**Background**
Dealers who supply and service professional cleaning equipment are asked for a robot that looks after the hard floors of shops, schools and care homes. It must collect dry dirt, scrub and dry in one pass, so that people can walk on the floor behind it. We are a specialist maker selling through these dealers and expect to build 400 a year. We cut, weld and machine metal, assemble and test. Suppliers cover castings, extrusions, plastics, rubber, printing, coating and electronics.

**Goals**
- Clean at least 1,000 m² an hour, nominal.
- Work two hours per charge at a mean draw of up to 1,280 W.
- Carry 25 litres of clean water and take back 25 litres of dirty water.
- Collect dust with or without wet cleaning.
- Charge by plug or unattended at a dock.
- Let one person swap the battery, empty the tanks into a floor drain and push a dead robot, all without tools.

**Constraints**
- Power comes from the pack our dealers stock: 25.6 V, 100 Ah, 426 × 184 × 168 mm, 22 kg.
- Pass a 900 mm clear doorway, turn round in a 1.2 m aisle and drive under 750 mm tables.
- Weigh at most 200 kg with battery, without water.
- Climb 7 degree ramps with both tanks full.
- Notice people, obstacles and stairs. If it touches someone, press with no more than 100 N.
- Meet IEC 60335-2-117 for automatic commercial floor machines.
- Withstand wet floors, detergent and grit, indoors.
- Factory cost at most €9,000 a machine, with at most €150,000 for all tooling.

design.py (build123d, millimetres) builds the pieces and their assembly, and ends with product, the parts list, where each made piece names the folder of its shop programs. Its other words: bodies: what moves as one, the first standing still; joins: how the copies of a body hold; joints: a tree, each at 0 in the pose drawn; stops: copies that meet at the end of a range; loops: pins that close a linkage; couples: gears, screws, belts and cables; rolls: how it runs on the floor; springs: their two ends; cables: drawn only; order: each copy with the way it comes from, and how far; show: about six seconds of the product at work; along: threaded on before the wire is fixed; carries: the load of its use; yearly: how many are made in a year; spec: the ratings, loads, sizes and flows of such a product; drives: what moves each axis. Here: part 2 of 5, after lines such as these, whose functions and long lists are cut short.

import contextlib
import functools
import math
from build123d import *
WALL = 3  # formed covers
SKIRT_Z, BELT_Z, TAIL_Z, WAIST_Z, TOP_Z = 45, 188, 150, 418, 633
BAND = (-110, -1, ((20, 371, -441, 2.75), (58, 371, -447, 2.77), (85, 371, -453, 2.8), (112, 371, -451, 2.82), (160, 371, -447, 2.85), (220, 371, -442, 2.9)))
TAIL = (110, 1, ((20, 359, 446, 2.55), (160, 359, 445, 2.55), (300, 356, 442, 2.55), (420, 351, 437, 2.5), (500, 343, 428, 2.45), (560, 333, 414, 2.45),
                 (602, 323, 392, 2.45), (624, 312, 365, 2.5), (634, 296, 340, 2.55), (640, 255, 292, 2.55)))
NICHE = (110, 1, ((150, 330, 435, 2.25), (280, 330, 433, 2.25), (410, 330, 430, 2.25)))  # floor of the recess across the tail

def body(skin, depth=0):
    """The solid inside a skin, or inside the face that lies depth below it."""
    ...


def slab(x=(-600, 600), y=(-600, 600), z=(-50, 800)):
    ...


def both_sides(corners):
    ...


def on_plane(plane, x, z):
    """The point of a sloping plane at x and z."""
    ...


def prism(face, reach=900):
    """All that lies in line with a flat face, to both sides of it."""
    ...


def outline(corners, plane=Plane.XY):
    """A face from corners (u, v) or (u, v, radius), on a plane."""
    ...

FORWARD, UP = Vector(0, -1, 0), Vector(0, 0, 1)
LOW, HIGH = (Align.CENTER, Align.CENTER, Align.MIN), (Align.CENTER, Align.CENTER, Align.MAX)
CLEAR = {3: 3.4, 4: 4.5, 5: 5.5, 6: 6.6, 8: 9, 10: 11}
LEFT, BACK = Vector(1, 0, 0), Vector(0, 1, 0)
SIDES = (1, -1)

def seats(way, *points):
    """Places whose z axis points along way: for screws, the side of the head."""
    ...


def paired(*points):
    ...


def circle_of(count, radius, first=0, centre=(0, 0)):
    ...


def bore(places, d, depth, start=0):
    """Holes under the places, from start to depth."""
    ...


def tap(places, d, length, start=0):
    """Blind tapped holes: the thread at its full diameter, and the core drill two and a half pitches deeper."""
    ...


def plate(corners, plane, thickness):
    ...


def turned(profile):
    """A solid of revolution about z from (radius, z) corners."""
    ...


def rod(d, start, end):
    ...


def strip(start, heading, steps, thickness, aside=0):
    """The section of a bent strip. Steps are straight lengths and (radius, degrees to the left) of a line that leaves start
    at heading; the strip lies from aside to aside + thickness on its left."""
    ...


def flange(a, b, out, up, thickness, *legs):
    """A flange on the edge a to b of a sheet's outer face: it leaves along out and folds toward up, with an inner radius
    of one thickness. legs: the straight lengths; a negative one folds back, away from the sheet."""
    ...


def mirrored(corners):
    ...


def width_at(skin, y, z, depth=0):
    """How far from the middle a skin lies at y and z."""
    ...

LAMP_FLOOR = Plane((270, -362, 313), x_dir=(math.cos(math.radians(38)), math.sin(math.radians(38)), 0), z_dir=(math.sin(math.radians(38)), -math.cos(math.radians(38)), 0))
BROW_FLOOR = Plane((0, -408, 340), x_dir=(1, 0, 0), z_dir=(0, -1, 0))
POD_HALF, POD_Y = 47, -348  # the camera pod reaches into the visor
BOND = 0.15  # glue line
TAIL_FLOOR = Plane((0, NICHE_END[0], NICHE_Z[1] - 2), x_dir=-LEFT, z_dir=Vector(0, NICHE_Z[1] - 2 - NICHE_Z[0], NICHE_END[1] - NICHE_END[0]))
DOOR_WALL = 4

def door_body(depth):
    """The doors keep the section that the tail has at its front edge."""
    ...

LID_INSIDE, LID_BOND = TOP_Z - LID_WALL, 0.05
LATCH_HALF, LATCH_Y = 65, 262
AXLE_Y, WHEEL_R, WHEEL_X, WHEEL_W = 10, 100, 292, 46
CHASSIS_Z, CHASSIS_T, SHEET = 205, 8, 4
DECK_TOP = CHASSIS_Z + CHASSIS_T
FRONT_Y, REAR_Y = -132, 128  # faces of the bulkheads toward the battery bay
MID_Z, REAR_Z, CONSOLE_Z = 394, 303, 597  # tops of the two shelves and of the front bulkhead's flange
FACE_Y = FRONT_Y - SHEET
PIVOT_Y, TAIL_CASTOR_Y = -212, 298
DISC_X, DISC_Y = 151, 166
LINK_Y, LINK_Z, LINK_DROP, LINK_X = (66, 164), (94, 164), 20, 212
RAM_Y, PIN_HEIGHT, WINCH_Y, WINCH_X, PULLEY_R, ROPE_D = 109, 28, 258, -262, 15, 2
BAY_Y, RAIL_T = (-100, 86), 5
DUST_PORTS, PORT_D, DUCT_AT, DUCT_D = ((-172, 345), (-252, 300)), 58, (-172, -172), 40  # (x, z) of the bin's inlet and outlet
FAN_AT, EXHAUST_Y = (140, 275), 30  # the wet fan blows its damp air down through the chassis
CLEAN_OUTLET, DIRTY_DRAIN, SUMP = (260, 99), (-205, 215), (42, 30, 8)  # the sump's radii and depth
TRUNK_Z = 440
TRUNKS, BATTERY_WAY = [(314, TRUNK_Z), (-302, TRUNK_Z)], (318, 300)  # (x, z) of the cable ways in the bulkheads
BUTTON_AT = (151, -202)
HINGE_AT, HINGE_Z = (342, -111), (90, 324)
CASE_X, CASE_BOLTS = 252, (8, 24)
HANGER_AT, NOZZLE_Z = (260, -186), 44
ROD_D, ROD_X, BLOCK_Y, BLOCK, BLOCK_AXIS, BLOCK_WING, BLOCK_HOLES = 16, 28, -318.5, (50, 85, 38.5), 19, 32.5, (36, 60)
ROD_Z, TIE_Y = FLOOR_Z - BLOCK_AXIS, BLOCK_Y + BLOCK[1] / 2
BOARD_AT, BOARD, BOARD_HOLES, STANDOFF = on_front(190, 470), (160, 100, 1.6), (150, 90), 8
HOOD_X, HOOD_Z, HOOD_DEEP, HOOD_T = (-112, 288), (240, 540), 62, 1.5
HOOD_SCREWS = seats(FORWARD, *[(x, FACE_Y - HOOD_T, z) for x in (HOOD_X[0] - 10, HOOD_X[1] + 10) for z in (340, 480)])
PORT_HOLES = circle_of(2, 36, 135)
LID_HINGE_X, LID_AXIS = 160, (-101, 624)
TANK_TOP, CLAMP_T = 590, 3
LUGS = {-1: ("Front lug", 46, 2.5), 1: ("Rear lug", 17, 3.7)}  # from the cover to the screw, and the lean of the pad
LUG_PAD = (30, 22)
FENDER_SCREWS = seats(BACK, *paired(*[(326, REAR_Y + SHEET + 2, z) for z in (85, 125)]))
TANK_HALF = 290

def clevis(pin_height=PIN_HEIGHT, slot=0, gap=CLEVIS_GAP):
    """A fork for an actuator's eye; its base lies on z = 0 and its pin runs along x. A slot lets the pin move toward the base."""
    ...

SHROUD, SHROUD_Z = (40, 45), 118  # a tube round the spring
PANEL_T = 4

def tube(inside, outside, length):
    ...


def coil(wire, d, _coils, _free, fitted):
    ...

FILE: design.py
def make_electronics_hood():
    t, front = HOOD_T, FACE_Y - HOOD_DEEP
    (x0, x1), (z0, z1) = HOOD_X, HOOD_Z
    with BuildPart() as hood:
        add(plate([(x0 + 2 * t, z0), (x1 - 2 * t, z0), (x1 - 2 * t, z1 - 8), (x1 - 8, z1 - 8), (x1 - 8, z1 - 2 * t), (x0 + 8, z1 - 2 * t), (x0 + 8, z1 - 8), (x0 + 2 * t, z1 - 8)], Plane.XZ.offset(-front - t), t))
        for x, s in ((x0, -1), (x1, 1)):
            add(flange((x - s * 2 * t, front, z0), (x - s * 2 * t, front, z1 - 8), LEFT * s, BACK, t, HOOD_DEEP - 4 * t, -17))
        add(flange((x0 + 8, front, z1 - 2 * t), (x1 - 8, front, z1 - 2 * t), UP, BACK, t, 30))
        # The cable ways are open toward the bulkhead, so that the hood comes off with the cables in place
        ways = [(x1, z0 - 10, BATTERY_WAY[1] + 19), (x1, TRUNK_Z - 19, TRUNK_Z + 19), (x0, TRUNK_Z - 44, TRUNK_Z - 6), (x0, z1 - 44, z1 + 10), (x1, z1 - 44, z1 + 10)]
        for x, low, high in ways:
            add(plate([(FACE_Y - 45, low, 8), (FACE_Y + 5, low), (FACE_Y + 5, high), (FACE_Y - 45, high, 8)], Plane.YZ.offset(x - (25 if x < 0 else 6)), 31), mode=Mode.SUBTRACT)
        bore(HOOD_SCREWS, CLEAR[4], t)
    return hood.part


def make_drip_roof():
    """Welded to the bulkhead, it leads water that gets past the console forward, over the hood."""
    section = strip((FACE_Y, HOOD_Z[1] + 26), -90, [12, (2 * HOOD_T, -83), HOOD_DEEP + 6], HOOD_T, -HOOD_T)
    with BuildPart() as roof:
        with BuildSketch(Plane.YZ.offset(HOOD_X[0] - 20)):
            add(section)
        extrude(amount=HOOD_X[1] - HOOD_X[0] + 40, dir=LEFT)
    return roof.part


# ---------------------------------------------------------------- wheel drives
# Each is built along z, outward, with y up. Gear motor 15:1, spur stage 56:20, 42:1 in all.
DRIVES = [Plane((0, AXLE_Y, WHEEL_R), x_dir=(0, s, 0), z_dir=(s, 0, 0)).location for s in SIDES]
MODULE, GEAR_TEETH, PINION_TEETH, BACKLASH, FACE_W = 1.5, 56, 20, 0.1, 15
CENTRES = MODULE * (GEAR_TEETH + PINION_TEETH) / 2
PLATE_X, CASE_T, CASE_WALL, CASE_R = 246, 32, 8, 50
CASE_TOP = CHASSIS_Z - WHEEL_R
HUB_X, SHAFT_X, GEAR_X, PINION_X = CASE_X + CASE_T - CASE_WALL, 253, 256, 252
BEARING = (20, 42, 12)  # 6004-2RS
BEARING_X, SPACER_L, SPIGOT_D, PILOT_D = (279, 297), 6, 52, 40
COLLAR_X, RIM_D, WEB, WHEEL_HUB_L, SHIM = (309, 321), 176, 37, 23, (20.1, 26, 0.5)
PLATE_HOLES, MOTOR_HOLES, HUB_HOLES = [(s * 42, y) for y in (42, 72) for s in SIDES] + [(0, -52)], circle_of(4, 31, 45, (0, CENTRES)), circle_of(4, 35, 45)
DOWELS, DOWEL_HOLE, RIM_SCREWS = [(s * 42, CENTRES) for s in SIDES], 5.03, circle_of(4, 27, 45)  # the dowels set the gears' centres
GEAR_POCKET_R, MOTOR_POCKET = 45.5, (58, 85, 8)  # width, top, corner radius
KEYS, KEY_L, SEAT_R = (267.3, 332.5), 22, 10.005  # the peak of 56 N m is 125 MPa on a key, steel on steel; the bearing seats are 20 k5
SHAFT = [(0, 0), (9.5, 0), (SEAT_R, 0.5), (SEAT_R, 1.7), (9.5, 1.7), (9.5, 3), (SEAT_R, 3), (SEAT_R, 56), (11.6, 56), (12.5, 58.5), (12.5, 67), (12, 68), (10, 68), (10, 90), (9.5, 90.5), (0, 90.5)]  # groove to DIN 471, and a 20 degree lead-in for the seal
BEARING_HUB = [(18, 0), (25.5, 0), (25.98, 0.5), (25.98, 8), (41.5, 8), (42, 8.5), (42, 15.5), (41.5, 16), (28, 16), (28, 43.5), (27.5, 44), (21.5, 44), (21, 43.2),
               (21, 34.85), (22.25, 34.85), (22.25, 33), (21, 33), (21, 3), (18, 3)]  # groove to DIN 472
KEY_SEATS = [(KEYS[0] - SHAFT_X, KEY_L), (KEYS[1] - SHAFT_X + 3, KEY_L + 6)]  # middle and length; the second runs out at the end
BEARING_SPACER = [(10.05, 0), (13, 0), (13, SPACER_L), (10.05, SPACER_L)]
RIM = [(80, 0), (87.5, 0), (88, 0.5), (88, WHEEL_W - 0.5), (87.5, WHEEL_W), (18.02, WHEEL_W), (18.02, WEB + 0.5), (18.5, WEB), (74, WEB), (78, WEB - 4)]
HUB_FLANGE = WHEEL_X + WEB - COLLAR_X[1]
WHEEL_HUB = [(10.01, 0.5), (10.5, 0), (35.5, 0), (36, 0.5), (36, HUB_FLANGE), (17.98, HUB_FLANGE), (17.98, WHEEL_HUB_L - 0.5), (17.5, WHEEL_HUB_L), (10.01, WHEEL_HUB_L)]
RIM_HOLES = (circle_of(6, 50, 30), 24)
GEAR_L, PINION_L = BEARING_X[0] - SHIM[2] - GEAR_X, GEAR_X + FACE_W - PINION_X
GEAR_BLANK = [(10.01, 0), (43.5, 0), (43.5, FACE_W), (17, FACE_W), (17, GEAR_L), (10.01, GEAR_L)]
PINION_BLANK = [(7.01, 0), (16.5, 0), (16.5, PINION_L), (7.01, PINION_L)]
KEYWAYS = {20: (6, 12.8), 14: (5, 9.3)}  # DIN 6885: width, and the floor of the hub's keyway from the axis


def flat_seats(points, z, way=UP):
    return seats(way, *[(x, y, z) for x, y in points])


def keyway(shaft):
    width, floor = KEYWAYS[shaft]
    with Locations((floor / 2, 0, 0)):
        Box(floor, width, 200, mode=Mode.SUBTRACT)


def teeth(count):
    """The outline of an involute gear, 20 degrees, with a tooth on +x."""
    pitch = MODULE * count / 2
    base, tip, root = pitch * math.cos(math.radians(20)), pitch + MODULE, pitch - 1.25 * MODULE
    involute = lambda r: math.tan(a := math.acos(min(base / r, 1))) - a
    half = lambda r: (math.pi * MODULE / 2 - BACKLASH) / 2 / pitch + involute(pitch) - involute(r)
    radii = [root + (tip - root) * k / 4 for k in range(5)]
    polar = lambda r, a: Vector(r * math.cos(a), r * math.sin(a))
    edges = []
    for k in range(count):
        a, step = 2 * math.pi * k / count, 2 * math.pi / count
        rise, fall = [polar(r, a - half(r)) for r in radii], [polar(r, a + half(r)) for r in radii[::-1]]
        edges += [Edge.make_spline(rise), Edge.make_line(rise[-1], fall[0]), Edge.make_spline(fall), Edge.make_line(fall[-1], polar(root, a + step - half(root)))]
    return Face(Wire(edges))


def case_outline():
    with BuildSketch() as plan:
        Circle(CASE_R)
        Rectangle(2 * CASE_R, CASE_TOP, align=(Align.CENTER, Align.MIN))
        with Locations(PLATE_HOLES[-1]):
            Circle(7)
        fillet([v for v in plan.vertices() if v.Y < -40 and 5 < abs(v.X) < 9], 7)
    return plan.face()


def case_pocket():
    with BuildSketch() as plan:
        Circle(GEAR_POCKET_R)
        RectangleRounded(*MOTOR_POCKET, align=(Align.CENTER, Align.MIN))
    return plan.face()


CASE_TAPS = [Location((across, CASE_TOP, along), (-90, 0, 0)) for along in CASE_BOLTS for across in (-40, 40)]


def make_gear_case():
    plan, hollow = case_outline(), case_pocket()
    with BuildPart() as case:
        extrude(plan, CASE_T, dir=UP)
        extrude(hollow, CASE_T - CASE_WALL, dir=UP, mode=Mode.SUBTRACT)
        bore(flat_seats([(0, 0)], CASE_T), SPIGOT_D, CASE_WALL)
        bore(flat_seats(HUB_HOLES, CASE_T), 6, CASE_WALL)
        tap(flat_seats(PLATE_HOLES, 0, -UP), 5, 12)
        bore(flat_seats(DOWELS, 0, -UP), DOWEL_HOLE, 8)
        tap(CASE_TAPS, 8, 15)
    return case.part


def make_motor_plate():
    plan = case_outline()
    with BuildPart() as cover:
        extrude(plan, CASE_X - PLATE_X, dir=UP)
        bore(flat_seats([(0, CENTRES)], 0, -UP), PILOT_D, 10)
        bore(flat_seats(PLATE_HOLES + MOTOR_HOLES, 0, -UP), CLEAR[5], 10)
        bore(flat_seats(DOWELS, 0, -UP), DOWEL_HOLE, 10)
    return cover.part


def make_bearing_hub():
    with BuildPart() as hub:
        add(turned(BEARING_HUB))
        bore(flat_seats(HUB_HOLES, 16), CLEAR[6], 8)
    return hub.part


def make_bearing_spacer():
    with BuildPart() as spacer:
        add(turned(BEARING_SPACER))
    return spacer.part


def make_wheel_shaft():
    with BuildPart() as shaft:
        add(turned(SHAFT))
        with BuildSketch(Plane.YZ.offset(6.5)):
            for middle, length in KEY_SEATS:
                with Locations((0, middle)):
                    SlotOverall(length, 6, rotation=90)
        extrude(amount=5, mode=Mode.SUBTRACT)
        tap(flat_seats([(0, 0)], SHAFT[-1][1]), 8, 17)
    return shaft.part


def make_wheel_gear():
    with BuildPart() as gear:
        add(turned(GEAR_BLANK))
        extrude(teeth(GEAR_TEETH), 30, dir=UP, mode=Mode.INTERSECT)
        keyway(20)
    return gear.part


def make_pinion():
    with BuildPart() as pinion:
        extrude(teeth(PINION_TEETH), PINION_BLANK[-1][1], dir=UP)
        Cylinder(PINION_BLANK[0][0], 60, mode=Mode.SUBTRACT)
        keyway(14)
    return pinion.part


def make_wheel_hub():
    with BuildPart() as hub:
        add(turned(WHEEL_HUB))
        keyway(20)
        bore(flat_seats(RIM_SCREWS, HUB_FLANGE), 6, HUB_FLANGE)
    return hub.part


def make_wheel_rim():
    with BuildPart() as rim:
        add(turned(RIM))
        bore(flat_seats(RIM_HOLES[0], WHEEL_W), RIM_HOLES[1], WHEEL_W - WEB)
        bore(flat_seats(RIM_SCREWS, WHEEL_W), CLEAR[6], WHEEL_W - WEB)
    return rim.part


def make_tyre():
    with BuildPart() as tyre:
        add(turned([(RIM_D / 2 + 0.03, 0), (WHEEL_R, 0, 6), (WHEEL_R, WHEEL_W, 6), (RIM_D / 2 + 0.03, WHEEL_W)]))
    return tyre.part


# ---------------------------------------------------------------- scrub deck
DECK_Z, DECK_Y, DECK_LIFT = 50, (16, 232), 40
LINK_L = math.hypot(LINK_Y[1] - LINK_Y[0], LINK_DROP)
DISCS = [Pos(s * DISC_X, DISC_Y, 0) for s in SIDES]
BRUSH_HOLES, STUDS, MAGNETS = circle_of(4, 33, 45), circle_of(3, 36, 60), circle_of(3, 36, 0)
BRUSH_SCREWS = [disc * at for disc in DISCS for at in flat_seats(BRUSH_HOLES, DECK_Z - SHEET, -UP)]
FEED_AT = (DISC_X - 36, DISC_Y + 48)  # over the brush's gutter, and outside the yoke's swing
BRUSH_BACK, STUD_HOLE = (22, 36), 6.03  # the studs are set with retaining compound
BRUSH_HUB = [(7.01, BRUSH_BACK[0]), (16, BRUSH_BACK[0]), (17, BRUSH_BACK[0] + 1), (17, BRUSH_BACK[1]), (47.5, BRUSH_BACK[1]), (48, BRUSH_BACK[1] + 0.5), (48, 42), (7.5, 42), (7.01, 41.5)]
SKIRT_Y = DECK_Y[0] - 2 * SHEET
SKIRT_SCREWS = seats(FORWARD, *[(x, SKIRT_Y - 5, 29) for x in (-180, -60, 60, 180)])
BRIDGE_HALF, BRIDGE_Z, BRIDGE_W = 100, 150, 28
# The actuator's pin hangs the deck by the top of a slot. To scrub it runs 10 down that slot, to its end switch: the deck then
# lies on its brushes with all its 16 kg, and follows the floor 18 up and 10 down. On a ramp it is lifted.
DECK_PIN_HEIGHT, DECK_SLOT = 41, 28


def make_deck():
    x, top, ear = LINK_X - 2 * SHEET, LINK_Z[1] - LINK_DROP + 13, (LINK_Y[1] - 45, LINK_Y[1] + 25)
    plan = [(x - 8, DECK_Y[0]), (x - 8, ear[0]), (x, ear[0]), (x, ear[1]), (x - 8, ear[1]), (x - 8, DECK_Y[1], 25)]
    side = [(ear[0], 0), (ear[0], 66), (LINK_Y[1] - 13, top, 12), (LINK_Y[1] + 13, top, 12), (ear[1], 66), (ear[1], 0)]
    with BuildPart() as deck:
        add(plate(mirrored(plan), Plane.XY.offset(DECK_Z - SHEET), SHEET))
        add(flange((8 - x, DECK_Y[0], DECK_Z), (x - 8, DECK_Y[0], DECK_Z), FORWARD, -UP, SHEET, 22))
        for s in SIDES:
            add(flange((s * x, ear[0], DECK_Z - SHEET), (s * x, ear[1], DECK_Z - SHEET), LEFT * s, UP, SHEET, 120) & prism(outline(side, Plane.YZ)))
            bore(seats(LEFT * s, *[(s * LINK_X, LINK_Y[1], z - LINK_DROP) for z in LINK_Z]), 6, SHEET)
        bore([disc * Pos(0, 0, DECK_Z) for disc in DISCS], PILOT_D + 0.4, SHEET)
        bore(BRUSH_SCREWS, CLEAR[6], SHEET)
        bore(seats(UP, *paired((*FEED_AT, DECK_Z))), 6, SHEET)
        bore(SKIRT_SCREWS, 4, 10)
    return deck.part


def make_lift_bridge():
    x = BRIDGE_HALF - 2 * SHEET
    with BuildPart() as bridge:
        with Locations((0, 0, BRIDGE_Z)):
            Box(2 * x, BRIDGE_W, SHEET, align=HIGH)
        for s in SIDES:
            add(flange((s * x, -BRIDGE_W / 2, BRIDGE_Z), (s * x, BRIDGE_W / 2, BRIDGE_Z), LEFT * s, -UP, SHEET, BRIDGE_Z - DECK_Z - 2 * SHEET))
    return bridge.part


def make_deck_clevis():
    return clevis(DECK_PIN_HEIGHT, DECK_SLOT)


def make_deck_link():
    with BuildPart() as link:
        with BuildSketch():
            with Locations((LINK_L / 2, 0)):
                SlotCenterToCenter(LINK_L, 24)
            with Locations((0, 0), (LINK_L, 0)):
                Circle(5, mode=Mode.SUBTRACT)
        extrude(amount=3, both=True)
    return link.part


def skirt_sheet(y, thickness, bottom):
    with BuildPart() as part:
        add(plate(mirrored([(195, bottom, 3), (195, 40, 3)]), Plane.XZ.offset(-y), thickness))
        bore(SKIRT_SCREWS, CLEAR[4], 6)
    return part.part


def make_splash_skirt():
    return skirt_sheet(SKIRT_Y, 3, 3)


def make_skirt_strap():
    return skirt_sheet(SKIRT_Y - 3, 2, 19)


def make_brush_hub():
    with BuildPart() as hub:
        add(turned(BRUSH_HUB))
        keyway(14)
        bore(flat_seats(STUDS, BRUSH_BACK[1], -UP), STUD_HOLE, 6)
        bore(flat_seats(MAGNETS, BRUSH_BACK[1], -UP), 12.1, 3)
    return hub.part


# ---------------------------------------------------------------- squeegee
CARRIER_R, CARRIER_Z, CARRIER_ARC = (568, 598), (22, 60), 38.3  # all of it is concentric with the pivot
BLADE_T, BLADE_ARC, FRONT_BLADE_T, STRAP_T, BAND_T, BAND_ARC = 4, 40.4, 3, 2, 1.5, 32
MIDDLE_R = sum(CARRIER_R) / 2
SWING, SQUEEGEE_LIFT = 10, 4.5
ARM_W, ARM_Z, LIFT_AT = 40, (92, 122), (62, 105)
ARM_H, ARM_ENDS = ARM_Z[1] - ARM_Z[0], (-22, LIFT_AT[0] - PIVOT_Y + 13)
ARM_BORES = [(seats(UP, (0, 0, ARM_H)), 18, ARM_H), (seats(LEFT, (ARM_W / 2, LIFT_AT[0] - PIVOT_Y, LIFT_AT[1] - ARM_Z[0])), 12, ARM_W)]  # for the bushes
YOKE_Z, YOKE_HALF, YOKE_R, YOKE_POST = 129, 25.5, (458, 558), (278, 272, 304)  # its posts: x, and the y of their edges
MOUNT_Z, STEM_AT, BRACKET_Z = CARRIER_Z[1] + SHEET, (205, 408), 88
BUFFER = (51, SHROUD_Z, 152)  # rubber sleeve on the spring's shroud
SLOT_ROOM = 5  # behind the sleeve: the yoke's slot comes forward as the squeegee rises


def on_arc(radius, degrees, z=None):
    point = (radius * math.sin(math.radians(degrees)), PIVOT_Y + radius * math.cos(math.radians(degrees)))
    return point if z is None else (*point, z)


def radial_seats(radius, angles, z, way):
    return [Plane(on_arc(radius, s * a, z), z_dir=(Vector(on_arc(1, s * a)) - Vector(0, PIVOT_Y)) * way).location for a in angles for s in SIDES]


def arc_face(radii, first, last):
    return strip(on_arc(radii[0], first), -first, [(radii[0], first - last)], radii[1] - radii[0])


def arc_wall(radii, half, heights):
    return Solid.extrude(arc_face(radii, -half, half).translate((0, 0, heights[0])), (0, 0, heights[1] - heights[0]))


STRAP_R = CARRIER_R[0] - FRONT_BLADE_T - STRAP_T
BAND_SCREWS = radial_seats(CARRIER_R[1] + BLADE_T + BAND_T, (30.6,), 40, 1)
STRAP_SCREWS = radial_seats(STRAP_R, (8.5, 18, 27.5, 34.5), 36, -1)
KNOBS = seats(UP, *[on_arc(MIDDLE_R, s * a, MOUNT_Z) for a in (12.7, 23.2) for s in SIDES])
ROLLERS = seats(UP, *[on_arc(591, s * 36.4, CARRIER_Z[1]) for s in SIDES])
HOOD_EARS = seats(UP, *[on_arc(MIDDLE_R, s * 6, CARRIER_Z[1] + 4) for s in SIDES])
SUCTION_HOLES, SUCTION_D = seats(UP, *[on_arc(MIDDLE_R, a, CARRIER_Z[1]) for a in (-2.3, 0, 2.3)]), 20
SHOE_KNOBS = [at * Pos(0, 0, SHEET) for at in KNOBS[2:]]  # the outer knobs also clamp the squeegee to the yoke's shoes
CARRIER_TAPS = [(KNOBS, 6, 14, SHEET), (ROLLERS, 6, 14, 0), (HOOD_EARS, 5, 10, 4), (BAND_SCREWS, 5, 13, BLADE_T + BAND_T), (STRAP_SCREWS, 5, 13, FRONT_BLADE_T + STRAP_T)]
BLADE_PINS, BLADE_PIN_HOLE = radial_seats(CARRIER_R[1], (10, 20.5), 40, 1), (4.1, 10.5)  # the rear blade hangs on them, under its band
PIVOT_POST = [(0, 0), (7.5, 0), (7.98, 0.5), (7.98, 32.4), (14.5, 32.4), (15, 32.9), (15, 37.2), (0, 37.2)]
ROLLER_R, ROLLER_Z = 43, (11, 31)
ROLLER = [(6.1, ROLLER_Z[0]), (ROLLER_R - 2, ROLLER_Z[0]), (ROLLER_R, ROLLER_Z[0] + 2), (ROLLER_R, ROLLER_Z[1] - 2), (ROLLER_R - 2, ROLLER_Z[1]), (35, ROLLER_Z[1]), (33, ROLLER_Z[1] - 4), (6.1, ROLLER_Z[1] - 4)]
ROLLER_SLEEVE = [(3.3, 0), (9, 0), (9, ROLLER_Z[0] - 0.1), (6, ROLLER_Z[0] - 0.1), (6, ROLLER_Z[1] - 4), (5.7, ROLLER_Z[1] - 3.7), (3.3, ROLLER_Z[1] - 3.7)]
PULLEY = [(3.1, -10), (8, -10), (8, -4), (PULLEY_R + 2, -4), (PULLEY_R + 2, -1.75), (PULLEY_R - ROPE_D / 2, -1.75), (PULLEY_R - ROPE_D / 2, 1.75), (PULLEY_R + 2, 1.75), (PULLEY_R + 2, 4), (8, 4), (8, 10), (3.1, 10)]
LIFT_EYE = (0, WINCH_Y + 2, YOKE_Z)
WINCH_STROKE = round((LIFT_EYE[1] - LIFT_AT[0]) * math.sin(math.radians(SQUEEGEE_LIFT)), 1)  # from the taut rope to the actuator's inner end switch


def make_squeegee_carrier():
    with BuildPart() as carrier:
        add(arc_wall(CARRIER_R, CARRIER_ARC, CARRIER_Z))
        bore(SUCTION_HOLES, SUCTION_D, 40)
        bore(BLADE_PINS, *BLADE_PIN_HOLE)
        for places, d, length, below in CARRIER_TAPS:
            tap(places, d, length, below - 0.1)
    return carrier.part


def make_rear_blade():
    with BuildPart() as blade:
        add(arc_wall((CARRIER_R[1], CARRIER_R[1] + BLADE_T), BLADE_ARC, (0, CARRIER_Z[1] - 1)))
        bore(BAND_SCREWS, 6, 7)
        bore(BLADE_PINS, 4.5, 1, -BLADE_T - 1)
    return blade.part


def make_front_blade():
    with BuildPart() as blade:
        add(arc_wall((CARRIER_R[0] - FRONT_BLADE_T, CARRIER_R[0]), CARRIER_ARC, (0, CARRIER_Z[1] - 4)))
        bore(STRAP_SCREWS, 6, 7)
        bore(radial_seats(STRAP_R, (3, 9, 15, 21, 27), 2, -1), 12, 7)  # notches that let the water in
    return blade.part


def make_blade_strap():
    with BuildPart() as strap:
        add(arc_wall((STRAP_R, STRAP_R + STRAP_T), CARRIER_ARC, (CARRIER_Z[0], CARRIER_Z[1] - 1)))
        bore(STRAP_SCREWS, CLEAR[5], 3, -1)
    return strap.part


def make_blade_band():
    radius = CARRIER_R[1] + BLADE_T
    end = [5, (8, BAND_ARC), 35, (3, -90), 16]
    back = [step for step in end[::-1]]
    tip = strip(on_arc(radius, BAND_ARC), -BAND_ARC, end, BAND_T).vertices().sort_by(Axis.Y)[:2].sort_by(Axis.X)[0]
    with BuildPart() as band:
        extrude(strip((-tip.X, tip.Y), 90, [*back, (radius, -2 * BAND_ARC), *end], BAND_T).translate((0, 0, CARRIER_Z[0])), CARRIER_Z[1] - CARRIER_Z[0] - 0.5, dir=UP)
        bore(BAND_SCREWS, CLEAR[5], 3, -1)
    return band.part


def make_suction_hood():
    y, z = PIVOT_Y + MIDDLE_R, CARRIER_Z[1]
    with BuildPart() as hood:
        with BuildSketch(Plane.XY.offset(z)):
            add(arc_face((CARRIER_R[0], CARRIER_R[1]), -6.9, 6.9))
        extrude(amount=4, dir=UP)
        for wall, mode in ((0, Mode.ADD), (3, Mode.SUBTRACT)):
            for long, wide, high in ((53, 15, 4 if mode == Mode.ADD else 0), (49, 17, 13), (36, 19, 22), (19, 19, 28)):
                with BuildSketch(Plane.XY.offset(z + high)):
                    with Locations((0, y)):
                        Ellipse(long - wall + 0.01, wide - wall)
            loft(mode=mode)
            with Locations((0, y, z + 27)):
                Cylinder(19 - wall + 0.3 * (1 if wall else -1), 31, align=LOW, mode=mode)  # stub for the 38 mm hose
        bore(HOOD_EARS, CLEAR[5], 4)
    return hood.part


@functools.cache
def squeegee_mount():
    x, y = STEM_AT
    bend_y = y - 46
    with BuildPart() as mount:
        with BuildSketch(Plane.XY.offset(CARRIER_Z[1])):
            add(arc_face((CARRIER_R[0] - 6, CARRIER_R[1] + 1), 7.5, 32))
            Polygon((x - 25, bend_y - 30), (x + 25, bend_y - 40), (x + 25, bend_y), (x - 25, bend_y), align=None)
        extrude(amount=SHEET, dir=UP)
        tab = flange((x - 25, bend_y, CARRIER_Z[1]), (x + 25, bend_y, CARRIER_Z[1]), BACK, UP, SHEET, BRACKET_Z - CARRIER_Z[1] - 4 * SHEET, -48)
        add(tab & prism(outline([(x - 25, 300), (x + 25, 300), (x + 25, y - 30), (x + 9, y + 13, 9), (x - 9, y + 13, 9), (x - 25, y - 30)])))
        bore(seats(UP, (x, y, BRACKET_Z)), CLEAR[8], SHEET)
        bore(KNOBS, CLEAR[6], SHEET)
    return mount.part


def make_left_squeegee_mount():
    return squeegee_mount()


def make_right_squeegee_mount():
    with BuildPart() as mount:
        add(squeegee_mount().mirror(Plane.YZ))
    return mount.part


def make_squeegee_yoke():
    """The slot round the castor guide ends its swing"""
    x, (post_x, y0, y1), ear = YOKE_HALF - 2 * SHEET, YOKE_POST, (LIFT_AT[0] - 15, 215)
    post_x -= 2 * SHEET
    reach = TAIL_CASTOR_Y - PIVOT_Y
    slot = offset(arc_face((reach, reach + SLOT_ROOM), -SWING + 0.17, SWING - 0.17), (BUFFER[0] + 3) / 2)
    with BuildPart() as yoke:
        with BuildSketch(Plane.XY.offset(YOKE_Z - SHEET)):
            front = [(x, ear[0]), (x, ear[1] + 8), (40, PIVOT_Y + YOKE_R[0], 15), (*on_arc(YOKE_R[0] + 4, 15), 200), (post_x - 12, y0), (post_x, y0)]
            add(outline(mirrored([*front, (post_x, y1), (190, y1 + 4, 100), (70, PIVOT_Y + YOKE_R[1], 200)])))
            add(slot, mode=Mode.SUBTRACT)
        extrude(amount=SHEET, dir=UP)
        for s in SIDES:
            cheek = flange((s * x, ear[0], YOKE_Z), (s * x, ear[1], YOKE_Z), LEFT * s, -UP, SHEET, YOKE_Z - ARM_Z[0] - 2 * SHEET)
            add(cheek & prism(outline([(ear[0], 140), (ear[0], ARM_Z[0], 8), (100, ARM_Z[0]), (ear[1], 104, 4), (ear[1], 140)], Plane.YZ)))
            add(flange((s * post_x, y0, YOKE_Z), (s * post_x, y1, YOKE_Z), LEFT * s, -UP, SHEET, YOKE_Z - MOUNT_Z - 5 * SHEET, -25))
        bore(seats(LEFT, (YOKE_HALF, *LIFT_AT)), 10.1, 2 * YOKE_HALF)
        bore(seats(UP, LIFT_EYE), 4.5, SHEET)
    return yoke.part


def make_yoke_shoe():
    """Welded under a foot of the yoke. Its slot is open to the back: with two knobs slackened the squeegee pulls off"""
    (post_x, y0, y1), knob = YOKE_POST, SHOE_KNOBS[0].position
    with BuildPart() as shoe:
        with BuildSketch():
            add(outline([(post_x + 32, y0 - 2, 3), (post_x + 32, y1 + 2, 3), (knob.X + 16, knob.Y + 14, 6), (knob.X - 16, knob.Y + 14, 6), (knob.X - 16, knob.Y - 16, 6), (post_x - 8, y0 - 2, 6)]))
            with Locations((knob.X, knob.Y + 15)):
                SlotCenterToCenter(30, CLEAR[6], rotation=90, mode=Mode.SUBTRACT)
        extrude(amount=SHEET / 2, both=True)
    return shoe.part


END_PLUG, END_PLUG_ARC = (CARRIER_R[1] - CARRIER_R[0] - 0.2, CARRIER_Z[0] - 0.5, 10), 37.5


def make_end_plug():
    """It shuts the end of the suction channel between the blades"""
    with BuildPart() as plug_:
        Box(*END_PLUG, align=(Align.CENTER, Align.MAX, Align.CENTER))
    return plug_.part


def make_swing_arm():
    """Its origin is on the pivot, at its underside"""
    with BuildPart() as arm:
        with BuildSketch():
            add(outline(mirrored([(ARM_W / 2, y) for y in ARM_ENDS])))
        extrude(amount=ARM_H, dir=UP)
        for place, d, depth in ARM_BORES:
            bore(place, d, depth)
    return arm.part


def make_pivot_post():
    with BuildPart() as pivot:
        add(turned(PIVOT_POST))
        tap(seats(-UP, (0, 0, 0)), 6, 12)
        tap(seats(UP, (0, 0, PIVOT_POST[-1][1])), 8, 12.5)
    return pivot.part


def make_swing_buffer():
    return tube(SHROUD[1], BUFFER[0], BUFFER[2] - BUFFER[1])


def make_tip_roller():
    with BuildPart() as roller:
        add(turned(ROLLER))
    return roller.part


def make_roller_sleeve():
    with BuildPart() as sleeve:
        add(turned(ROLLER_SLEEVE))
    return sleeve.part


def make_cable_pulley():
    with BuildPart() as pulley:
        add(turned(PULLEY))
    return pulley.part


RAM_TUBE = 30


def make_actuator_saddle():
    """It holds the squeegee actuator's tube level"""
    with BuildPart() as saddle:
        with BuildSketch(Plane.YZ):
            with Locations((0, PIN_HEIGHT)):
                Circle(RAM_TUBE / 2 + 5)
            Rectangle(RAM_TUBE, PIN_HEIGHT, align=(Align.CENTER, Align.MIN))
            Rectangle(64, 4, align=(Align.CENTER, Align.MIN))
            with Locations((0, PIN_HEIGHT)):
                Circle(RAM_TUBE / 2 + 0.2, mode=Mode.SUBTRACT)
        extrude(amount=7, both=True)
        bore(seats(UP, (0, 26, 4), (0, -26, 4)), CLEAR[4], 4)
    return saddle.part


# ---------------------------------------------------------------- tanks and air
TANK_WALL, TANK_EDGE = 5, 14
CLEAN_Y, DIRTY_Y, DIRTY_CORNER = (FRONT_Y + 1.5, REAR_Y - 1.5), (REAR_Y + SHEET + 1.5, 362), 150
BIN_X, BIN_Y, BIN_Z = (-298, -130), (BAY_Y[0] + 1.5, BAY_Y[1]), (DECK_TOP + RAIL_T, 384)
FILL_D, HATCH_D, FILL_AT, LEVEL_AT = 112, 140, (0, 10), ((-200, 60), (-215, 190))
HATCH_AT, BASKET_AT = (115, 249), (-100, 248)  # the dirty tank's two necks: over the float, and the one that a hand cleans it through
INLET_Z, CAGE_AT, SEAT_Z, BALL_D, BALL_Z = 548, (99, 234), 556, 40, 509
LEVEL_L = (190, 75)  # the clean tank's switch trips with 2 litres left, the dirty tank's at 25 litres, under the inlet
RIBS, RIB = (-100, 100), (45, 16)  # in the dirty tank's front wall, against the vacuum: places, half width and depth
# Each fitting is pushed into a rubber seal, which it squeezes by 15%: where it lies in the outer face, the way that face looks, and its spigot
SEAL_WALL, SEAL_FLANGE = 4, 2
CLEAN_FITTINGS = [((*FILL_AT, TANK_TOP), UP, FILL_D), ((*LEVEL_AT[0], TANK_TOP), UP, 16), ((*CLEAN_OUTLET, MID_Z), -UP, 16)]
DIRTY_FITTINGS = [((*HATCH_AT, TANK_TOP), UP, HATCH_D), ((*BASKET_AT, TANK_TOP), UP, HATCH_D), ((*LEVEL_AT[1], TANK_TOP), UP, 16),
                  ((*FAN_AT, REAR_Z), -UP, DUCT_D), ((*DIRTY_DRAIN, REAR_Z - SUMP[2]), -UP, 30), ((0, DIRTY_Y[1], INLET_Z), BACK, 40)]
BIN_HATCH = (BIN_X[0], sum(BIN_Y) / 2, 306)
BIN_FITTINGS = [(BIN_HATCH, -LEFT, FILL_D)]
# Openings, cut after moulding
CLEAN_OPENINGS, DIRTY_OPENINGS, BIN_OPENINGS = ([(at, way, d + 2 * SEAL_WALL) for at, way, d in fittings] for fittings in (CLEAN_FITTINGS, DIRTY_FITTINGS, BIN_FITTINGS))
BIN_OPENINGS += [((x, BIN_Y[0], z), FORWARD, 44) for x, z in DUST_PORTS]


def tank_body(xs, ys, zs, depth, back_corner=22, ribs=()):
    (x0, x1), (y0, y1) = xs, ys
    front = [corner for x in ribs for corner in ((x - RIB[0], y0, 40), (x, y0 + RIB[1], 30), (x + RIB[0], y0, 40))]
    plan = outline([(x0, y0, 22), *front, (x1, y0, 22), (x1, y1, back_corner), (x0, y1, back_corner)])
    with BuildPart() as tank:
        with BuildSketch(Plane.XY.offset(zs[0] + depth)):
            add(plan)
            if depth:
                offset(amount=-depth)
        extrude(amount=zs[1] - zs[0] - 2 * depth)
        fillet(tank.edges().group_by(Axis.Z)[0] + tank.edges().group_by(Axis.Z)[-1], TANK_EDGE - depth)
    return tank.part


clean_body = lambda depth: tank_body((-TANK_HALF, TANK_HALF), CLEAN_Y, (MID_Z, TANK_TOP), depth)  # 26 litres inside
bin_body = lambda depth: tank_body(BIN_X, BIN_Y, BIN_Z, depth)  # 4 litres


def dirty_body(depth):
    """25 litres up to the inlet. The drain's spigot ends below the floor, in a sump."""
    mouth, foot, deep = SUMP
    inset = depth * math.tan(math.atan2(deep, mouth - foot) / 2)
    with BuildPart() as part:
        add(tank_body((-TANK_HALF, TANK_HALF), DIRTY_Y, (REAR_Z, TANK_TOP), depth, DIRTY_CORNER, RIBS))
        with Locations((*DIRTY_DRAIN, REAR_Z + depth - deep)):
            Cone(foot - inset, mouth - inset, deep, align=LOW)
        for radius, blend in ((foot, 10 - depth), (mouth, 5 + depth)):
            fillet([edge for edge in part.edges().filter_by(GeomType.CIRCLE) if abs(edge.radius - radius + inset) < 0.01], blend)
    return part.part


def tank(shape, openings):
    outside, inside = shape(0), shape(TANK_WALL)
    with BuildPart() as part:
        add(outside)
        add(inside, mode=Mode.SUBTRACT)
        for at, way, d in openings:
            bore(seats(way, at), d, TANK_WALL + 1.5, -1)
    return part.part


def make_clean_tank():
    return tank(clean_body, CLEAN_OPENINGS)


def make_dirty_tank():
    return tank(dirty_body, DIRTY_OPENINGS)


def make_dust_bin():
    return tank(bin_body, BIN_OPENINGS)


ELBOW_REACH, SOCKET = FACE_Y - 4 - DUCT_AT[1], 9
STANDPIPE_Z, DUCT_Z, PIPE_WALL = (280, SEAT_Z), (NOZZLE_Z - 3, DUST_PORTS[0][1] - ELBOW_REACH + SOCKET), 2


SLEEVE_RING = (DUCT_D - 1.2, DUCT_D + 8, 14)  # rubber: it grips a pipe that is pushed in
SLEEVE_CUP = SLEEVE_RING[1] + 5


def pipe(heights):
    return tube(DUCT_D - 2 * PIPE_WALL, DUCT_D, heights[1] - heights[0])


def make_standpipe():
    return pipe(STANDPIPE_Z)


def make_dust_duct():
    return pipe(DUCT_Z)


def make_float_head():
    """It turns the air over from the float's seat into the standpipe, and pulls off through the neck to be rinsed."""
    middle, turn = [(a + b) / 2 for a, b in zip(FAN_AT, CAGE_AT)], math.degrees(math.atan2(FAN_AT[1] - CAGE_AT[1], FAN_AT[0] - CAGE_AT[0]))
    with BuildPart() as head:
        for wall, mode in ((0, Mode.ADD), (2.5, Mode.SUBTRACT)):
            with BuildSketch(Plane.XY.offset(SEAT_Z + wall)):
                with Locations(tuple(middle)):
                    SlotCenterToCenter(math.dist(FAN_AT, CAGE_AT), SLEEVE_CUP + 1 - 2 * wall, rotation=turn)
            extrude(amount=26 - 2 * wall, mode=mode)
        add(rod(SLEEVE_CUP, (*FAN_AT, SEAT_Z - SLEEVE_RING[2]), (*FAN_AT, SEAT_Z)))
        bore(seats(UP, (*FAN_AT, SEAT_Z)), SLEEVE_RING[1] + 0.1, SLEEVE_RING[2])
        bore(seats(-UP, (*FAN_AT, SEAT_Z)), DUCT_D - 2 * PIPE_WALL, 3)
        bore(seats(-UP, (*CAGE_AT, SEAT_Z)), 30, 3)
    return head.part


def make_float_cage():
    floor = BALL_Z - BALL_D / 2
    with BuildPart() as cage:
        add(turned([(0, floor - 2.5), (24, floor - 2.5), (24, SEAT_Z - 3), (25, SEAT_Z - 3), (25, SEAT_Z), (20.6, SEAT_Z), (20.6, floor), (0, floor)]))
        with Locations((0, 0, (floor + SEAT_Z) / 2 - 2)):
            with PolarLocations(22, 6):
                Box(14, 14, SEAT_Z - floor - 8, mode=Mode.SUBTRACT)
    return cage.part


NECK_H, NECK_WALL, NECK_PITCH = 14, 6, 4  # a screw neck, above its seal
NECK_TOP = TANK_TOP + SEAL_FLANGE + NECK_H
BASKET_R, BASKET_FLAT, BASKET_WALL, BASKET_Z, BASKET_TURN = HATCH_D / 2 - NECK_WALL - 0.5, 55, 2, 470, 36
SPOUT_Y, SPOUT_Z, SPOUT_BORE = 335, 559, 34  # the spout's lip lies 7 above the highest water, so none runs back down the hose


def make_inlet_spout():
    """It leads the suction hose's water up into the basket."""
    way = LEFT.rotate(Axis.Z, BASKET_TURN)
    start, mouth = Vector(0, SPOUT_Y, INLET_Z), Vector(*BASKET_AT, SPOUT_Z) + way * (BASKET_FLAT + 1)
    path = Edge.make_spline([start, mouth], tangents=[FORWARD, -way])
    with BuildPart() as spout:
        with BuildSketch(Plane(start, z_dir=FORWARD)):
            Circle(SPOUT_BORE / 2 + 2.5)
            Circle(SPOUT_BORE / 2, mode=Mode.SUBTRACT)
        sweep(path=path)
        add(rod(SLEEVE_CUP, start, start + BACK * (SLEEVE_RING[2] + 2.5)))
        bore(seats(FORWARD, start), SPOUT_BORE, 2.5)
        bore(seats(FORWARD, start), SLEEVE_RING[1] + 0.1, SLEEVE_RING[2] + 2.5, 2.5)
    return spout.part


BASKET_DRAFT = 1.5


def basket_form(depth):
    """A pot with a flat toward +x."""
    height = NECK_TOP - BASKET_Z - depth
    with BuildPart() as form:
        for z, inset in ((NECK_TOP, depth), (BASKET_Z + depth, depth + height * math.tan(math.radians(BASKET_DRAFT)))):
            with BuildSketch(Plane.XY.offset(z)):
                Circle(BASKET_R - inset)
                with Locations((BASKET_FLAT + 1.5 - inset, 0)):
                    Rectangle(50, 200, align=(Align.MIN, Align.CENTER), mode=Mode.SUBTRACT)
        loft(ruled=True)
    return form.part


def basket_openings():
    """The notch that the spout looks through and the air leaves by, and the slots in the floor."""
    notch_ = prism(outline([(40, SPOUT_Z - 23), (36, NECK_TOP + 1), (150, NECK_TOP + 1), (150, SPOUT_Z - 23)], Plane.XZ))
    slots = [Solid.extrude_taper(outline(mirrored([(1.2, -36), (1.2, 36)]), Plane((x, 0, BASKET_Z))), UP * (BASKET_WALL + 1), -3) for x in range(-36, 37, 8)]
    return [notch_, *slots]

def make_debris_basket():
    """It hangs in its neck, under the cap. Its flat lets it in only with its notch to the spout."""
    outside, inside = basket_form(0), basket_form(BASKET_WALL)
    with BuildPart() as basket:
        add(outside)
        add(turned([(0, NECK_TOP - 2), (BASKET_R + 2.9, NECK_TOP - 2), (BASKET_R + 3, NECK_TOP), (0, NECK_TOP)]))
        add([inside, *basket_openings()], mode=Mode.SUBTRACT)
    return basket.part


PORT_Y, GASKET_T = BIN_Y[0] - 7.4, 10  # the foam is squeezed by a quarter, and keeps the bin on the rear rail


PORT_FLANGE = [(18, 4 + SOCKET), (19.5, 4 + SOCKET), (19.95, 3.5 + SOCKET), (19.95, 4), (41, 4), (41, 0), (PORT_D / 2, 0), (PORT_D / 2, FACE_Y - PORT_Y), (22, FACE_Y - PORT_Y), (18, 0)]


def make_port_flange():
    """It carries the dust duct's elbow, and seals on the bin."""
    with BuildPart() as port:
        add(turned(PORT_FLANGE))
        bore(flat_seats(PORT_HOLES, 4), CLEAR[4], 4)
    return port.part


def make_port_gasket():
    with BuildPart() as gasket:
        Cylinder(PORT_D / 2, GASKET_T, align=LOW)
        Hole(22)
    return gasket.part


# The nozzle narrows from the duct to its ends, which keeps up the speed of the air along it. Its steel ends 26 above the floor.
NOZZLE_HALF, NOZZLE_Y, NOZZLE_T, NOZZLE_EDGE = 300, (-200, -174, -144), 2, 26
NOZZLE_PLAN = [Vector(p) for p in ((-NOZZLE_HALF, NOZZLE_Y[0]), (NOZZLE_HALF, NOZZLE_Y[0]), (NOZZLE_HALF, NOZZLE_Y[1]), (DUCT_AT[0], NOZZLE_Y[2]), (-NOZZLE_HALF, NOZZLE_Y[1]))]
NOZZLE_WALLS = [(a, b, (b - a).cross(UP).normalized()) for a, b in zip(NOZZLE_PLAN, NOZZLE_PLAN[1:] + NOZZLE_PLAN[:1])]  # its ends, and the way it faces
NOZZLE_SCREWS = seats(-UP, *paired((*HANGER_AT, NOZZLE_Z - NOZZLE_T)))


def make_dust_nozzle():
    t, outs = NOZZLE_T, [out for _, _, out in NOZZLE_WALLS]
    top = [corner - (before + out) * 2 * t / (1 + before.dot(out)) + UP * NOZZLE_Z for corner, before, out in zip(NOZZLE_PLAN, outs[-1:] + outs, outs)]
    with BuildPart() as nozzle:
        add(plate([(p.X, p.Y) for p in top], Plane.XY.offset(NOZZLE_Z - t), t))
        for a, b, out in zip(top, top[1:] + top[:1], outs):
            relief = (b - a).normalized()
            add(flange(a + relief, b - relief, out, -UP, t, NOZZLE_Z - NOZZLE_EDGE - 2 * t))
        bore(seats(UP, (*DUCT_AT, NOZZLE_Z)), DUCT_D + 0.3, t)
        bore(NOZZLE_SCREWS, CLEAR[6], t)
    return nozzle.part


# Rubber that bends over thresholds closes the nozzle all round. The fan's 20 l/s come in at 8 m/s, under the lips and through the front one's notches.
LIP_T, LIP_GAP, LIP_NOTCH, LIP_NOTCHES = 2, 1, (10, 8), 15
LIP_H = NOZZLE_Z - 2 * NOZZLE_T - LIP_GAP


def rubber_strip(wall, longer, notches=0):
    a, b, _ = NOZZLE_WALLS[wall]
    length = round((b - a).length + longer)
    with BuildPart() as strip_:
        with BuildSketch():
            RectangleRounded(length, LIP_H, 2, align=(Align.CENTER, Align.MIN))
            if notches:
                with GridLocations(length / notches, 0, notches, 1):
                    RectangleRounded(LIP_NOTCH[0], 2 * LIP_NOTCH[1], 3, mode=Mode.SUBTRACT)
        extrude(amount=LIP_T)
    return strip_.part


def make_nozzle_lip():
    return rubber_strip(0, -1, LIP_NOTCHES)


def make_long_rear_lip():
    return rubber_strip(2, -1)


def make_short_rear_lip():
    return rubber_strip(3, -1.5)


def make_nozzle_flap():
    return rubber_strip(1, 2 * LIP_T)


# ---------------------------------------------------------------- trim on the covers
# The whole white band, with the grey strip under it, is the bumper. It slides back 25 against 41 to 80 N, and trips its switches after 3.
# Near anything that the lidar or the sonars see the robot slows to 0.25 m/s, from which it stops in 18 mm
BUMPER_Y, BUMPER_Z, BUMPER_T, BUMPER_RAIL_T, BUMPER_TRAVEL = -441, (8, SKIRT_Z - 1), 2, 4, 25
BUMPER_RAIL_Z = (30, 85)  # it clears the foot of a 7 degree ramp, and the rubber below it folds back without tripping the switches
BUMPER_SIDE = [(800, 7), 10, (255, 80)]


def bumper_wall(aside, thickness, heights, last, *end):
    """A wall that follows the grey strip round the nose."""
    half = [*BUMPER_SIDE, last, *end]
    turn = sum(step[1] for step in half if isinstance(step, tuple))
    line = strip((29, BUMPER_Y), 0, half, 1)
    tip = min((e for e in line.edges() if abs(e.length - 1) < 1e-6), key=lambda e: -e.center().Y)
    start = min(tip.vertices(), key=lambda v: Vector(v).dot(Vector(0, 1).rotate(Axis.Z, turn)))
    face = strip((-start.X, start.Y), -turn, [*half[::-1], 58, *half], thickness, aside)
    return Solid.extrude(face.translate((0, 0, heights[0])), (0, 0, heights[1] - heights[0]))


def make_bumper_strip():
    with BuildPart() as strip_:
        add(bumper_wall(0, BUMPER_T, BUMPER_Z, 42))
    return strip_.part


STAY_T, PAD_Z, RAIL_BUFFER, TIE = 8, (56, 76), (16, 5), (172, 26, 6)
STAY_Y, RAIL_END_Y = BUMPER_Y + BUMPER_T + BUMPER_RAIL_T + STAY_T, FACE_Y - BUMPER_TRAVEL - RAIL_BUFFER[1]  # their rear faces
SPRING_Y = TIE_Y - BLOCK[1] - 3  # a washer on each bush seats the spring
BUMPER_SPRING = (1.6, 26, 6, 90, SPRING_Y - STAY_Y)
STOP_SLEEVE = (ROD_D + 0.2, 22, SPRING_Y - STAY_Y - BUMPER_TRAVEL)


def make_bumper_rail():
    """Its ends turn in, and meet the front bulkhead at the end of the travel"""
    wall = lambda last: bumper_wall(BUMPER_T, BUMPER_RAIL_T, BUMPER_RAIL_Z, last, (BUMPER_T + 2 * BUMPER_RAIL_T, 93), 28)
    with BuildPart() as rail:
        add(wall(40 + (RAIL_END_Y - wall(40).bounding_box().max.Y) / math.sin(math.radians(87))))
    return rail.part


def make_bumper_stay():
    """It carries the middle of the rail on the two rods"""
    half, low = ROD_X + 16, BUMPER_RAIL_Z[1] + 3
    with BuildPart() as stay:
        add(plate(mirrored([(28, BUMPER_RAIL_Z[0] + 10, 4), (28, low), (half, low + 14, 8), (half, ROD_Z + 15, 8)]), Plane.XZ.offset(-STAY_Y), STAY_T))
        bore(seats(BACK, *paired((ROD_X, STAY_Y, ROD_Z))), CLEAR[8], STAY_T)
    return stay.part


def make_bumper_tie():
    """It joins the rods behind their bushes, and lies in front of both switches until the bumper is pushed"""
    with BuildPart() as tie:
        with BuildSketch():
            RectangleRounded(*TIE[:2], 4)
            with GridLocations(2 * ROD_X, 0, 2, 1):
                Circle(CLEAR[8] / 2, mode=Mode.SUBTRACT)
        extrude(amount=TIE[2])
    return tie.part


def make_bumper_spring():
    return coil(*BUMPER_SPRING)


def make_bumper_stop():
    return tube(*STOP_SLEEVE)


PAD_L, PAD_X, PAD_Y = 36, 215, -225  # one pad in the middle, one at each corner and one at each end


def bumper_pad(zone):
    """Bonded between the rail and the band"""
    with BuildPart() as pad:
        add(body(BAND, WALL + BOND) & zone)
        add(bumper_wall(BUMPER_T - BOND, 200, (0, 100), 42), mode=Mode.SUBTRACT)
    return pad.part


def make_front_pad():
    return bumper_pad(slab((-PAD_L / 2, PAD_L / 2), (-500, -350), PAD_Z))


def make_left_corner_pad():
    return bumper_pad(slab((PAD_X, PAD_X + PAD_L), (-500, -350), PAD_Z))


def make_right_corner_pad():
    return other_hand(make_left_corner_pad())


def make_left_end_pad():
    return bumper_pad(slab((300, 400), (PAD_Y, PAD_Y + PAD_L), PAD_Z))


def make_right_end_pad():
    return other_hand(make_left_end_pad())


FENDER_ANGLE = 75


@functools.cache
def fender():
    """The wheel house shows under the tail, behind each door."""
    y = REAR_Y + SHEET
    with BuildPart() as part:
        extrude(strip((316, y), 0, [32, (4, 180 - FENDER_ANGLE), 78], 2).translate((0, 0, 50)), TAIL_Z - 52, dir=UP)
        along = LEFT.rotate(Axis.Z, 180 - FENDER_ANGLE)
        add(prism(outline([(16, 49), (93, 150), (93, 49)], Plane((353, y, 0), x_dir=along, z_dir=along.cross(UP)))), mode=Mode.SUBTRACT)
        bore(FENDER_SCREWS, CLEAR[4], 2)
    return part.part


def make_left_fender():
    return fender()


def make_right_fender():
    with BuildPart() as part:
        add(fender().mirror(Plane.YZ))
    return part.part


LENS_T = 2


def lens(plane, corners):
    """A flat lens for a recess, from corners (x, z, radius); it is drawn about its middle plane."""
    flat = [(*tuple(plane.to_local_coords(on_plane(plane, x, z)))[:2], r) for x, z, r in corners]
    with BuildPart() as part:
        extrude(outline(flat), LENS_T / 2, both=True)
    return part.part


def make_corner_lens():
    return lens(LAMP_FLOOR, [(237, 305, 3), (301, 305, 10), (304.5, 321, 3), (236, 321, 3)])


def make_brow_lens():
    return lens(BROW_FLOOR, both_sides([(141.5, 326, 18), (160, 353, 3)]))


def make_tail_lens():
    inner = lambda z: round(width_at(NICHE, on_plane(TAIL_FLOOR, 0, z).Y, z) + 3)
    outer = lambda z: round(width_at(TAIL, on_plane(TAIL_FLOOR, 0, z).Y, z) - 3)
    return lens(TAIL_FLOOR, [(inner(232), 232, 4), (outer(232), 232, 14), (outer(358), 358, 3), (inner(358), 358, 3)])


def lug(reach, lean):
    """Its pad is bonded in a cover, and its boss takes a screw through the bulkhead"""
    width, high = LUG_PAD
    with BuildPart() as part:
        for z, back, thick in ((0, 0, 3.6), (high, high * math.tan(math.radians(lean)), 3.2 - high * math.tan(math.radians(lean)))):
            with BuildSketch(Plane.XY.offset(z)):
                with Locations((-back, 0)):
                    Rectangle(thick, width - z / 25, align=(Align.MAX, Align.CENTER))
        loft()
        with BuildSketch():
            with Locations((-reach, 0)):
                Circle(6)
            with Locations((-3, 0)):
                Rectangle(1, width - 4)
            make_hull()
        extrude(amount=WALL)
        with BuildSketch():
            with Locations((-reach, 0)):
                Rectangle(reach - 2, 2.2, align=(Align.MIN, Align.CENTER))
        extrude(amount=11, taper=1)
        with Locations((-reach, 0, 0)):
            Cone(4.6, 4.4, 12, align=LOW)
            Cone(1.7, 1.55, 12, align=LOW, mode=Mode.SUBTRACT)
    return part.part


def make_front_lug():
    return lug(*LUGS[-1][1:])


def make_rear_lug():
    return lug(*LUGS[1][1:])


def other_hand(shape):
    with BuildPart() as part:
        add(shape.mirror(Plane.YZ))
    return part.part


KNUCKLES = ((1.5, 5), (0.1, 7.6))  # above its lug, and thickness: the lower one floats on its screw's shoulder, the upper one carries the door


@functools.cache
def door_rail():
    """A printed strip, bonded in the door, with its two knuckles"""
    x, y = HINGE_AT
    inside = door_body(DOOR_WALL + BOND)
    with BuildPart() as rail:
        add(slab(x=(330, 370), y=(y + 12, y + 26), z=(HINGE_Z[0] - 15, HINGE_Z[1] + 22)) - door_body(DOOR_WALL + 5))
        for z, (above, thick) in zip(HINGE_Z, KNUCKLES):
            add(plate([(x - 7, y - 7, 6.5), (x + 16, y - 7), (x + 16, y + 26), (x + 2, y + 26), (x - 7, y + 6, 6)], Plane.XY.offset(z + above), thick))
        add(inside, mode=Mode.INTERSECT)
        bore(seats(UP, *[(x, y, z + 8) for z in HINGE_Z]), 8.3, 8)
    return rail.part


def make_left_door_rail():
    return door_rail()


def make_right_door_rail():
    return other_hand(door_rail())


# ---------------------------------------------------------------- console, lid fittings
PANEL_Y, DISPLAY_AT, DISPLAY, WELL_D = -112, (0, -201), (165, 100), 56
CAMERA_Z, CAMERA_D = 611, 14
LATCH_AXIS, LATCH_BACK, KEEPER_Z = (313, 624), 331, 603


def make_control_panel():
    with BuildPart() as panel:
        with BuildSketch(Plane.XY.offset(TOP_Z - PANEL_T)):
            add(outline(both_sides([(213, -269, 28), (265, PANEL_Y, 3)])))
            with Locations(DISPLAY_AT):
                RectangleRounded(DISPLAY[0] + 1, DISPLAY[1] + 1, 2, mode=Mode.SUBTRACT)
            with Locations(BUTTON_AT, (-BUTTON_AT[0], BUTTON_AT[1])):
                Circle(WELL_D / 2, mode=Mode.SUBTRACT)
        extrude(amount=PANEL_T, dir=UP)
    return panel.part


CUP_FLOOR, CUP_FOOT, CUP_H, CUP_R, SWITCH_HOLE = 6, 3, TOP_Z - PANEL_T - CONSOLE_Z, WELL_D / 2, 22.5
CUP_INSIDE = [(CUP_R, CUP_H), (CUP_R - 0.7, CUP_FLOOR, 2), (0, CUP_FLOOR)]
SWITCH_CUP = [(0, CUP_FOOT), (CUP_R - 0.8, CUP_FOOT), (CUP_R - 0.6, 0), (CUP_R + 1.6, 0), (CUP_R + 2.4, CUP_H - 2.5, 1), (CUP_R + 5.9, CUP_H - 2.5), (CUP_R + 6, CUP_H), *CUP_INSIDE]


def make_switch_cup():
    """Bonded under the panel, it closes a switch's well and stands on the bulkhead's flange. Its hole is for a 22 mm switch, IEC 60947-5-1"""
    with BuildPart() as cup:
        add(turned(SWITCH_CUP))
        bore(flat_seats([(0, 0)], CUP_FLOOR), SWITCH_HOLE, CUP_FLOOR)
    return cup.part


POD_Z, POD_BACK, TONGUE_Y, TONGUE_Z = 584, -270, -259, TOP_Z - PANEL_T - WALL


def pod_form(depth, back, low):
    """The pod's outside, or the face that lies depth below it."""
    side = [(back, TOP_Z - depth), (-312 + depth / 3, TOP_Z - 2 - depth, 30 - depth), (POD_Y + 2.4 + depth, 604 - depth / 2, 8 - depth), (POD_Y + 2 + depth, low), (back - 2.5, low), (back, TONGUE_Z)]
    plan = outline(both_sides([(POD_HALF - 1.5 - depth, POD_Y + 1.9 + depth, 14 - depth), (POD_HALF - 1.5 - depth, -200, 0)]), Plane.XY.offset(POD_Z - 1))
    return prism(outline(side, Plane.YZ)) & Solid.extrude_taper(plan, UP * 60, 1)


def make_camera_pod():
    half, outside, inside = POD_HALF - 4, pod_form(0, POD_BACK, POD_Z), pod_form(WALL, POD_BACK + 5, POD_Z - 1)
    with BuildPart() as pod:
        add(outside)
        add(inside, mode=Mode.SUBTRACT)
        tongue = [(POD_BACK - 3.4, TOP_Z - 2), (POD_BACK - 3, TONGUE_Z), (TONGUE_Y, TONGUE_Z), (TONGUE_Y, TONGUE_Z + WALL), (POD_BACK, TONGUE_Z + WALL), (POD_BACK, TOP_Z - 2)]
        add(prism(outline(tongue, Plane.YZ)) & slab(x=(-half, half)))  # bonded under the control panel
        bore(seats(FORWARD, (0, POD_Y, CAMERA_Z)), CAMERA_D + 0.1, 34)
    return pod.part


LID_BLOCK, LID_BLOCK_Y = (50, 340, 8), LID_AXIS[0] + 8  # its sizes, and the y of its front edge
LID_BLOCK_SCREWS = [Location((x, LID_AXIS[0] + 18, LID_INSIDE - LID_BOND - 11), (180, 0, 0)) for x in (-10, 10)]


def make_hinge_block():
    """Bonded in the lid: it takes the hinge's screws, and runs back as a rib that carries the hinge's torque"""
    with BuildPart() as block:
        with Locations((0, LID_BLOCK_Y + LID_BLOCK[1] / 2, LID_INSIDE - LID_BOND)):
            Box(*LID_BLOCK, align=HIGH)
        bore(LID_BLOCK_SCREWS, 2.3, 12)
    return block.part


def make_latch_cradle():
    """Bonded in the lid under the latch: a finger well, and the cheeks for its pins"""
    half, top = LATCH_HALF + 4, LID_INSIDE - LID_BOND
    with BuildPart() as cradle:
        add(plate(mirrored([(half + 12, LATCH_Y - 21, 8), (half + 12, LATCH_AXIS[0] + 6, 2)]), Plane.XY.offset(top - 3), 3))
        add(plate(mirrored([(half + 4, LATCH_Y - 13, 8), (half + 4, LATCH_AXIS[0] + 6)]), Plane.XY.offset(612), top - 612))
        add(plate(mirrored([(half, LATCH_Y - 9, 8), (half, 340)]), Plane.XY.offset(615), 20), mode=Mode.SUBTRACT)
        add(slab(x=(-24, 24), y=(LATCH_AXIS[0] - 14, 340), z=(600, 620)), mode=Mode.SUBTRACT)
        for s in SIDES:
            add(rod(10, (s * (LATCH_HALF + 0.3), *LATCH_AXIS), (s * half, *LATCH_AXIS)))
        bore(seats(LEFT, (100, *LATCH_AXIS)), 4.1, 200)
    return cradle.part


LATCH_Z, HOOK_HALF, BARB_Z, HOOK_Z = TOP_Z - 2, 20, KEEPER_Z - 1.5, KEEPER_Z - 10
LATCH_PINS = [at for s in SIDES for at in seats(LEFT * s, (s * (LATCH_HALF - 6), *LATCH_AXIS))]


def make_latch():
    """Lifting its front edge draws the hook from under the keeper; its weight shuts it."""
    y, z = LATCH_AXIS
    with BuildPart() as latch:
        add(plate(mirrored([(LATCH_HALF, LATCH_Y, 7), (LATCH_HALF, LATCH_BACK - 3, 4), (0.5 * LATCH_HALF, LATCH_BACK + 1, 100)]), Plane.XY.offset(LATCH_Z), 4))
        fillet(latch.edges().group_by(Axis.Z)[-1], 2.5)
        # cheeks for the pins, the rib that it rests on, and the hook: (x, y), size, and the z of the lower end
        for places, size, end in (([(s * (LATCH_HALF - 1.75), y) for s in SIDES], (3.2, 12), z - 5), ([(0, LATCH_Y + 21)], (2 * LATCH_HALF - 10, 2.6), 615), ([(0, y + 2.4)], (2 * HOOK_HALF, 4), HOOK_Z)):
            with BuildSketch(Plane.XY.offset(LATCH_Z)):
                with Locations(*places):
                    Rectangle(*size)
            extrude(amount=end - LATCH_Z, taper=0.7)
        add(prism(outline([(y + 3, HOOK_Z), (y + 4, HOOK_Z), (y + 10, BARB_Z - 1), (y + 10, BARB_Z), (y + 3, BARB_Z)], Plane.YZ)) & slab(x=(1 - HOOK_HALF, HOOK_HALF - 1)))
        bore([at * Pos(0, 0, 7) for at in LATCH_PINS], 4.3, 7)
    return latch.part


def make_latch_keeper():
    y = LATCH_AXIS[0] + 6.5
    with BuildPart() as keeper:
        add(prism(outline([(y, KEEPER_Z), (y, KEEPER_Z + 3), (y + 20, KEEPER_Z + 6), (y + 26, 640), (390, 640), (390, KEEPER_Z)], Plane.YZ)) & slab(x=(-20, 20)))
        add(body(TAIL, WALL + BOND), mode=Mode.INTERSECT)
    return keeper.part


def make_control_board():
    with BuildPart() as board:
        with BuildSketch():
            RectangleRounded(*BOARD[:2], 3)
            with GridLocations(*BOARD_HOLES, 2, 2):
                Circle(1.6, mode=Mode.SUBTRACT)
        extrude(amount=BOARD[2])
    return board.part


# ---------------------------------------------------------------- standard parts
HEADS = {"ISO4762": {4: (7, 4), 5: (8.5, 5), 6: (10, 6), 8: (13, 8)}, "ISO7380": {3: (5.7, 1.65), 4: (7.6, 2.2), 5: (9.5, 2.75), 6: (10.5, 3.3), 8: (14, 4.4)},
         "ISO10642": {5: (11.2, 3.1)}, "TAPPING": {2.9: (5.5, 2.4), 4.2: (8, 3.5)}}
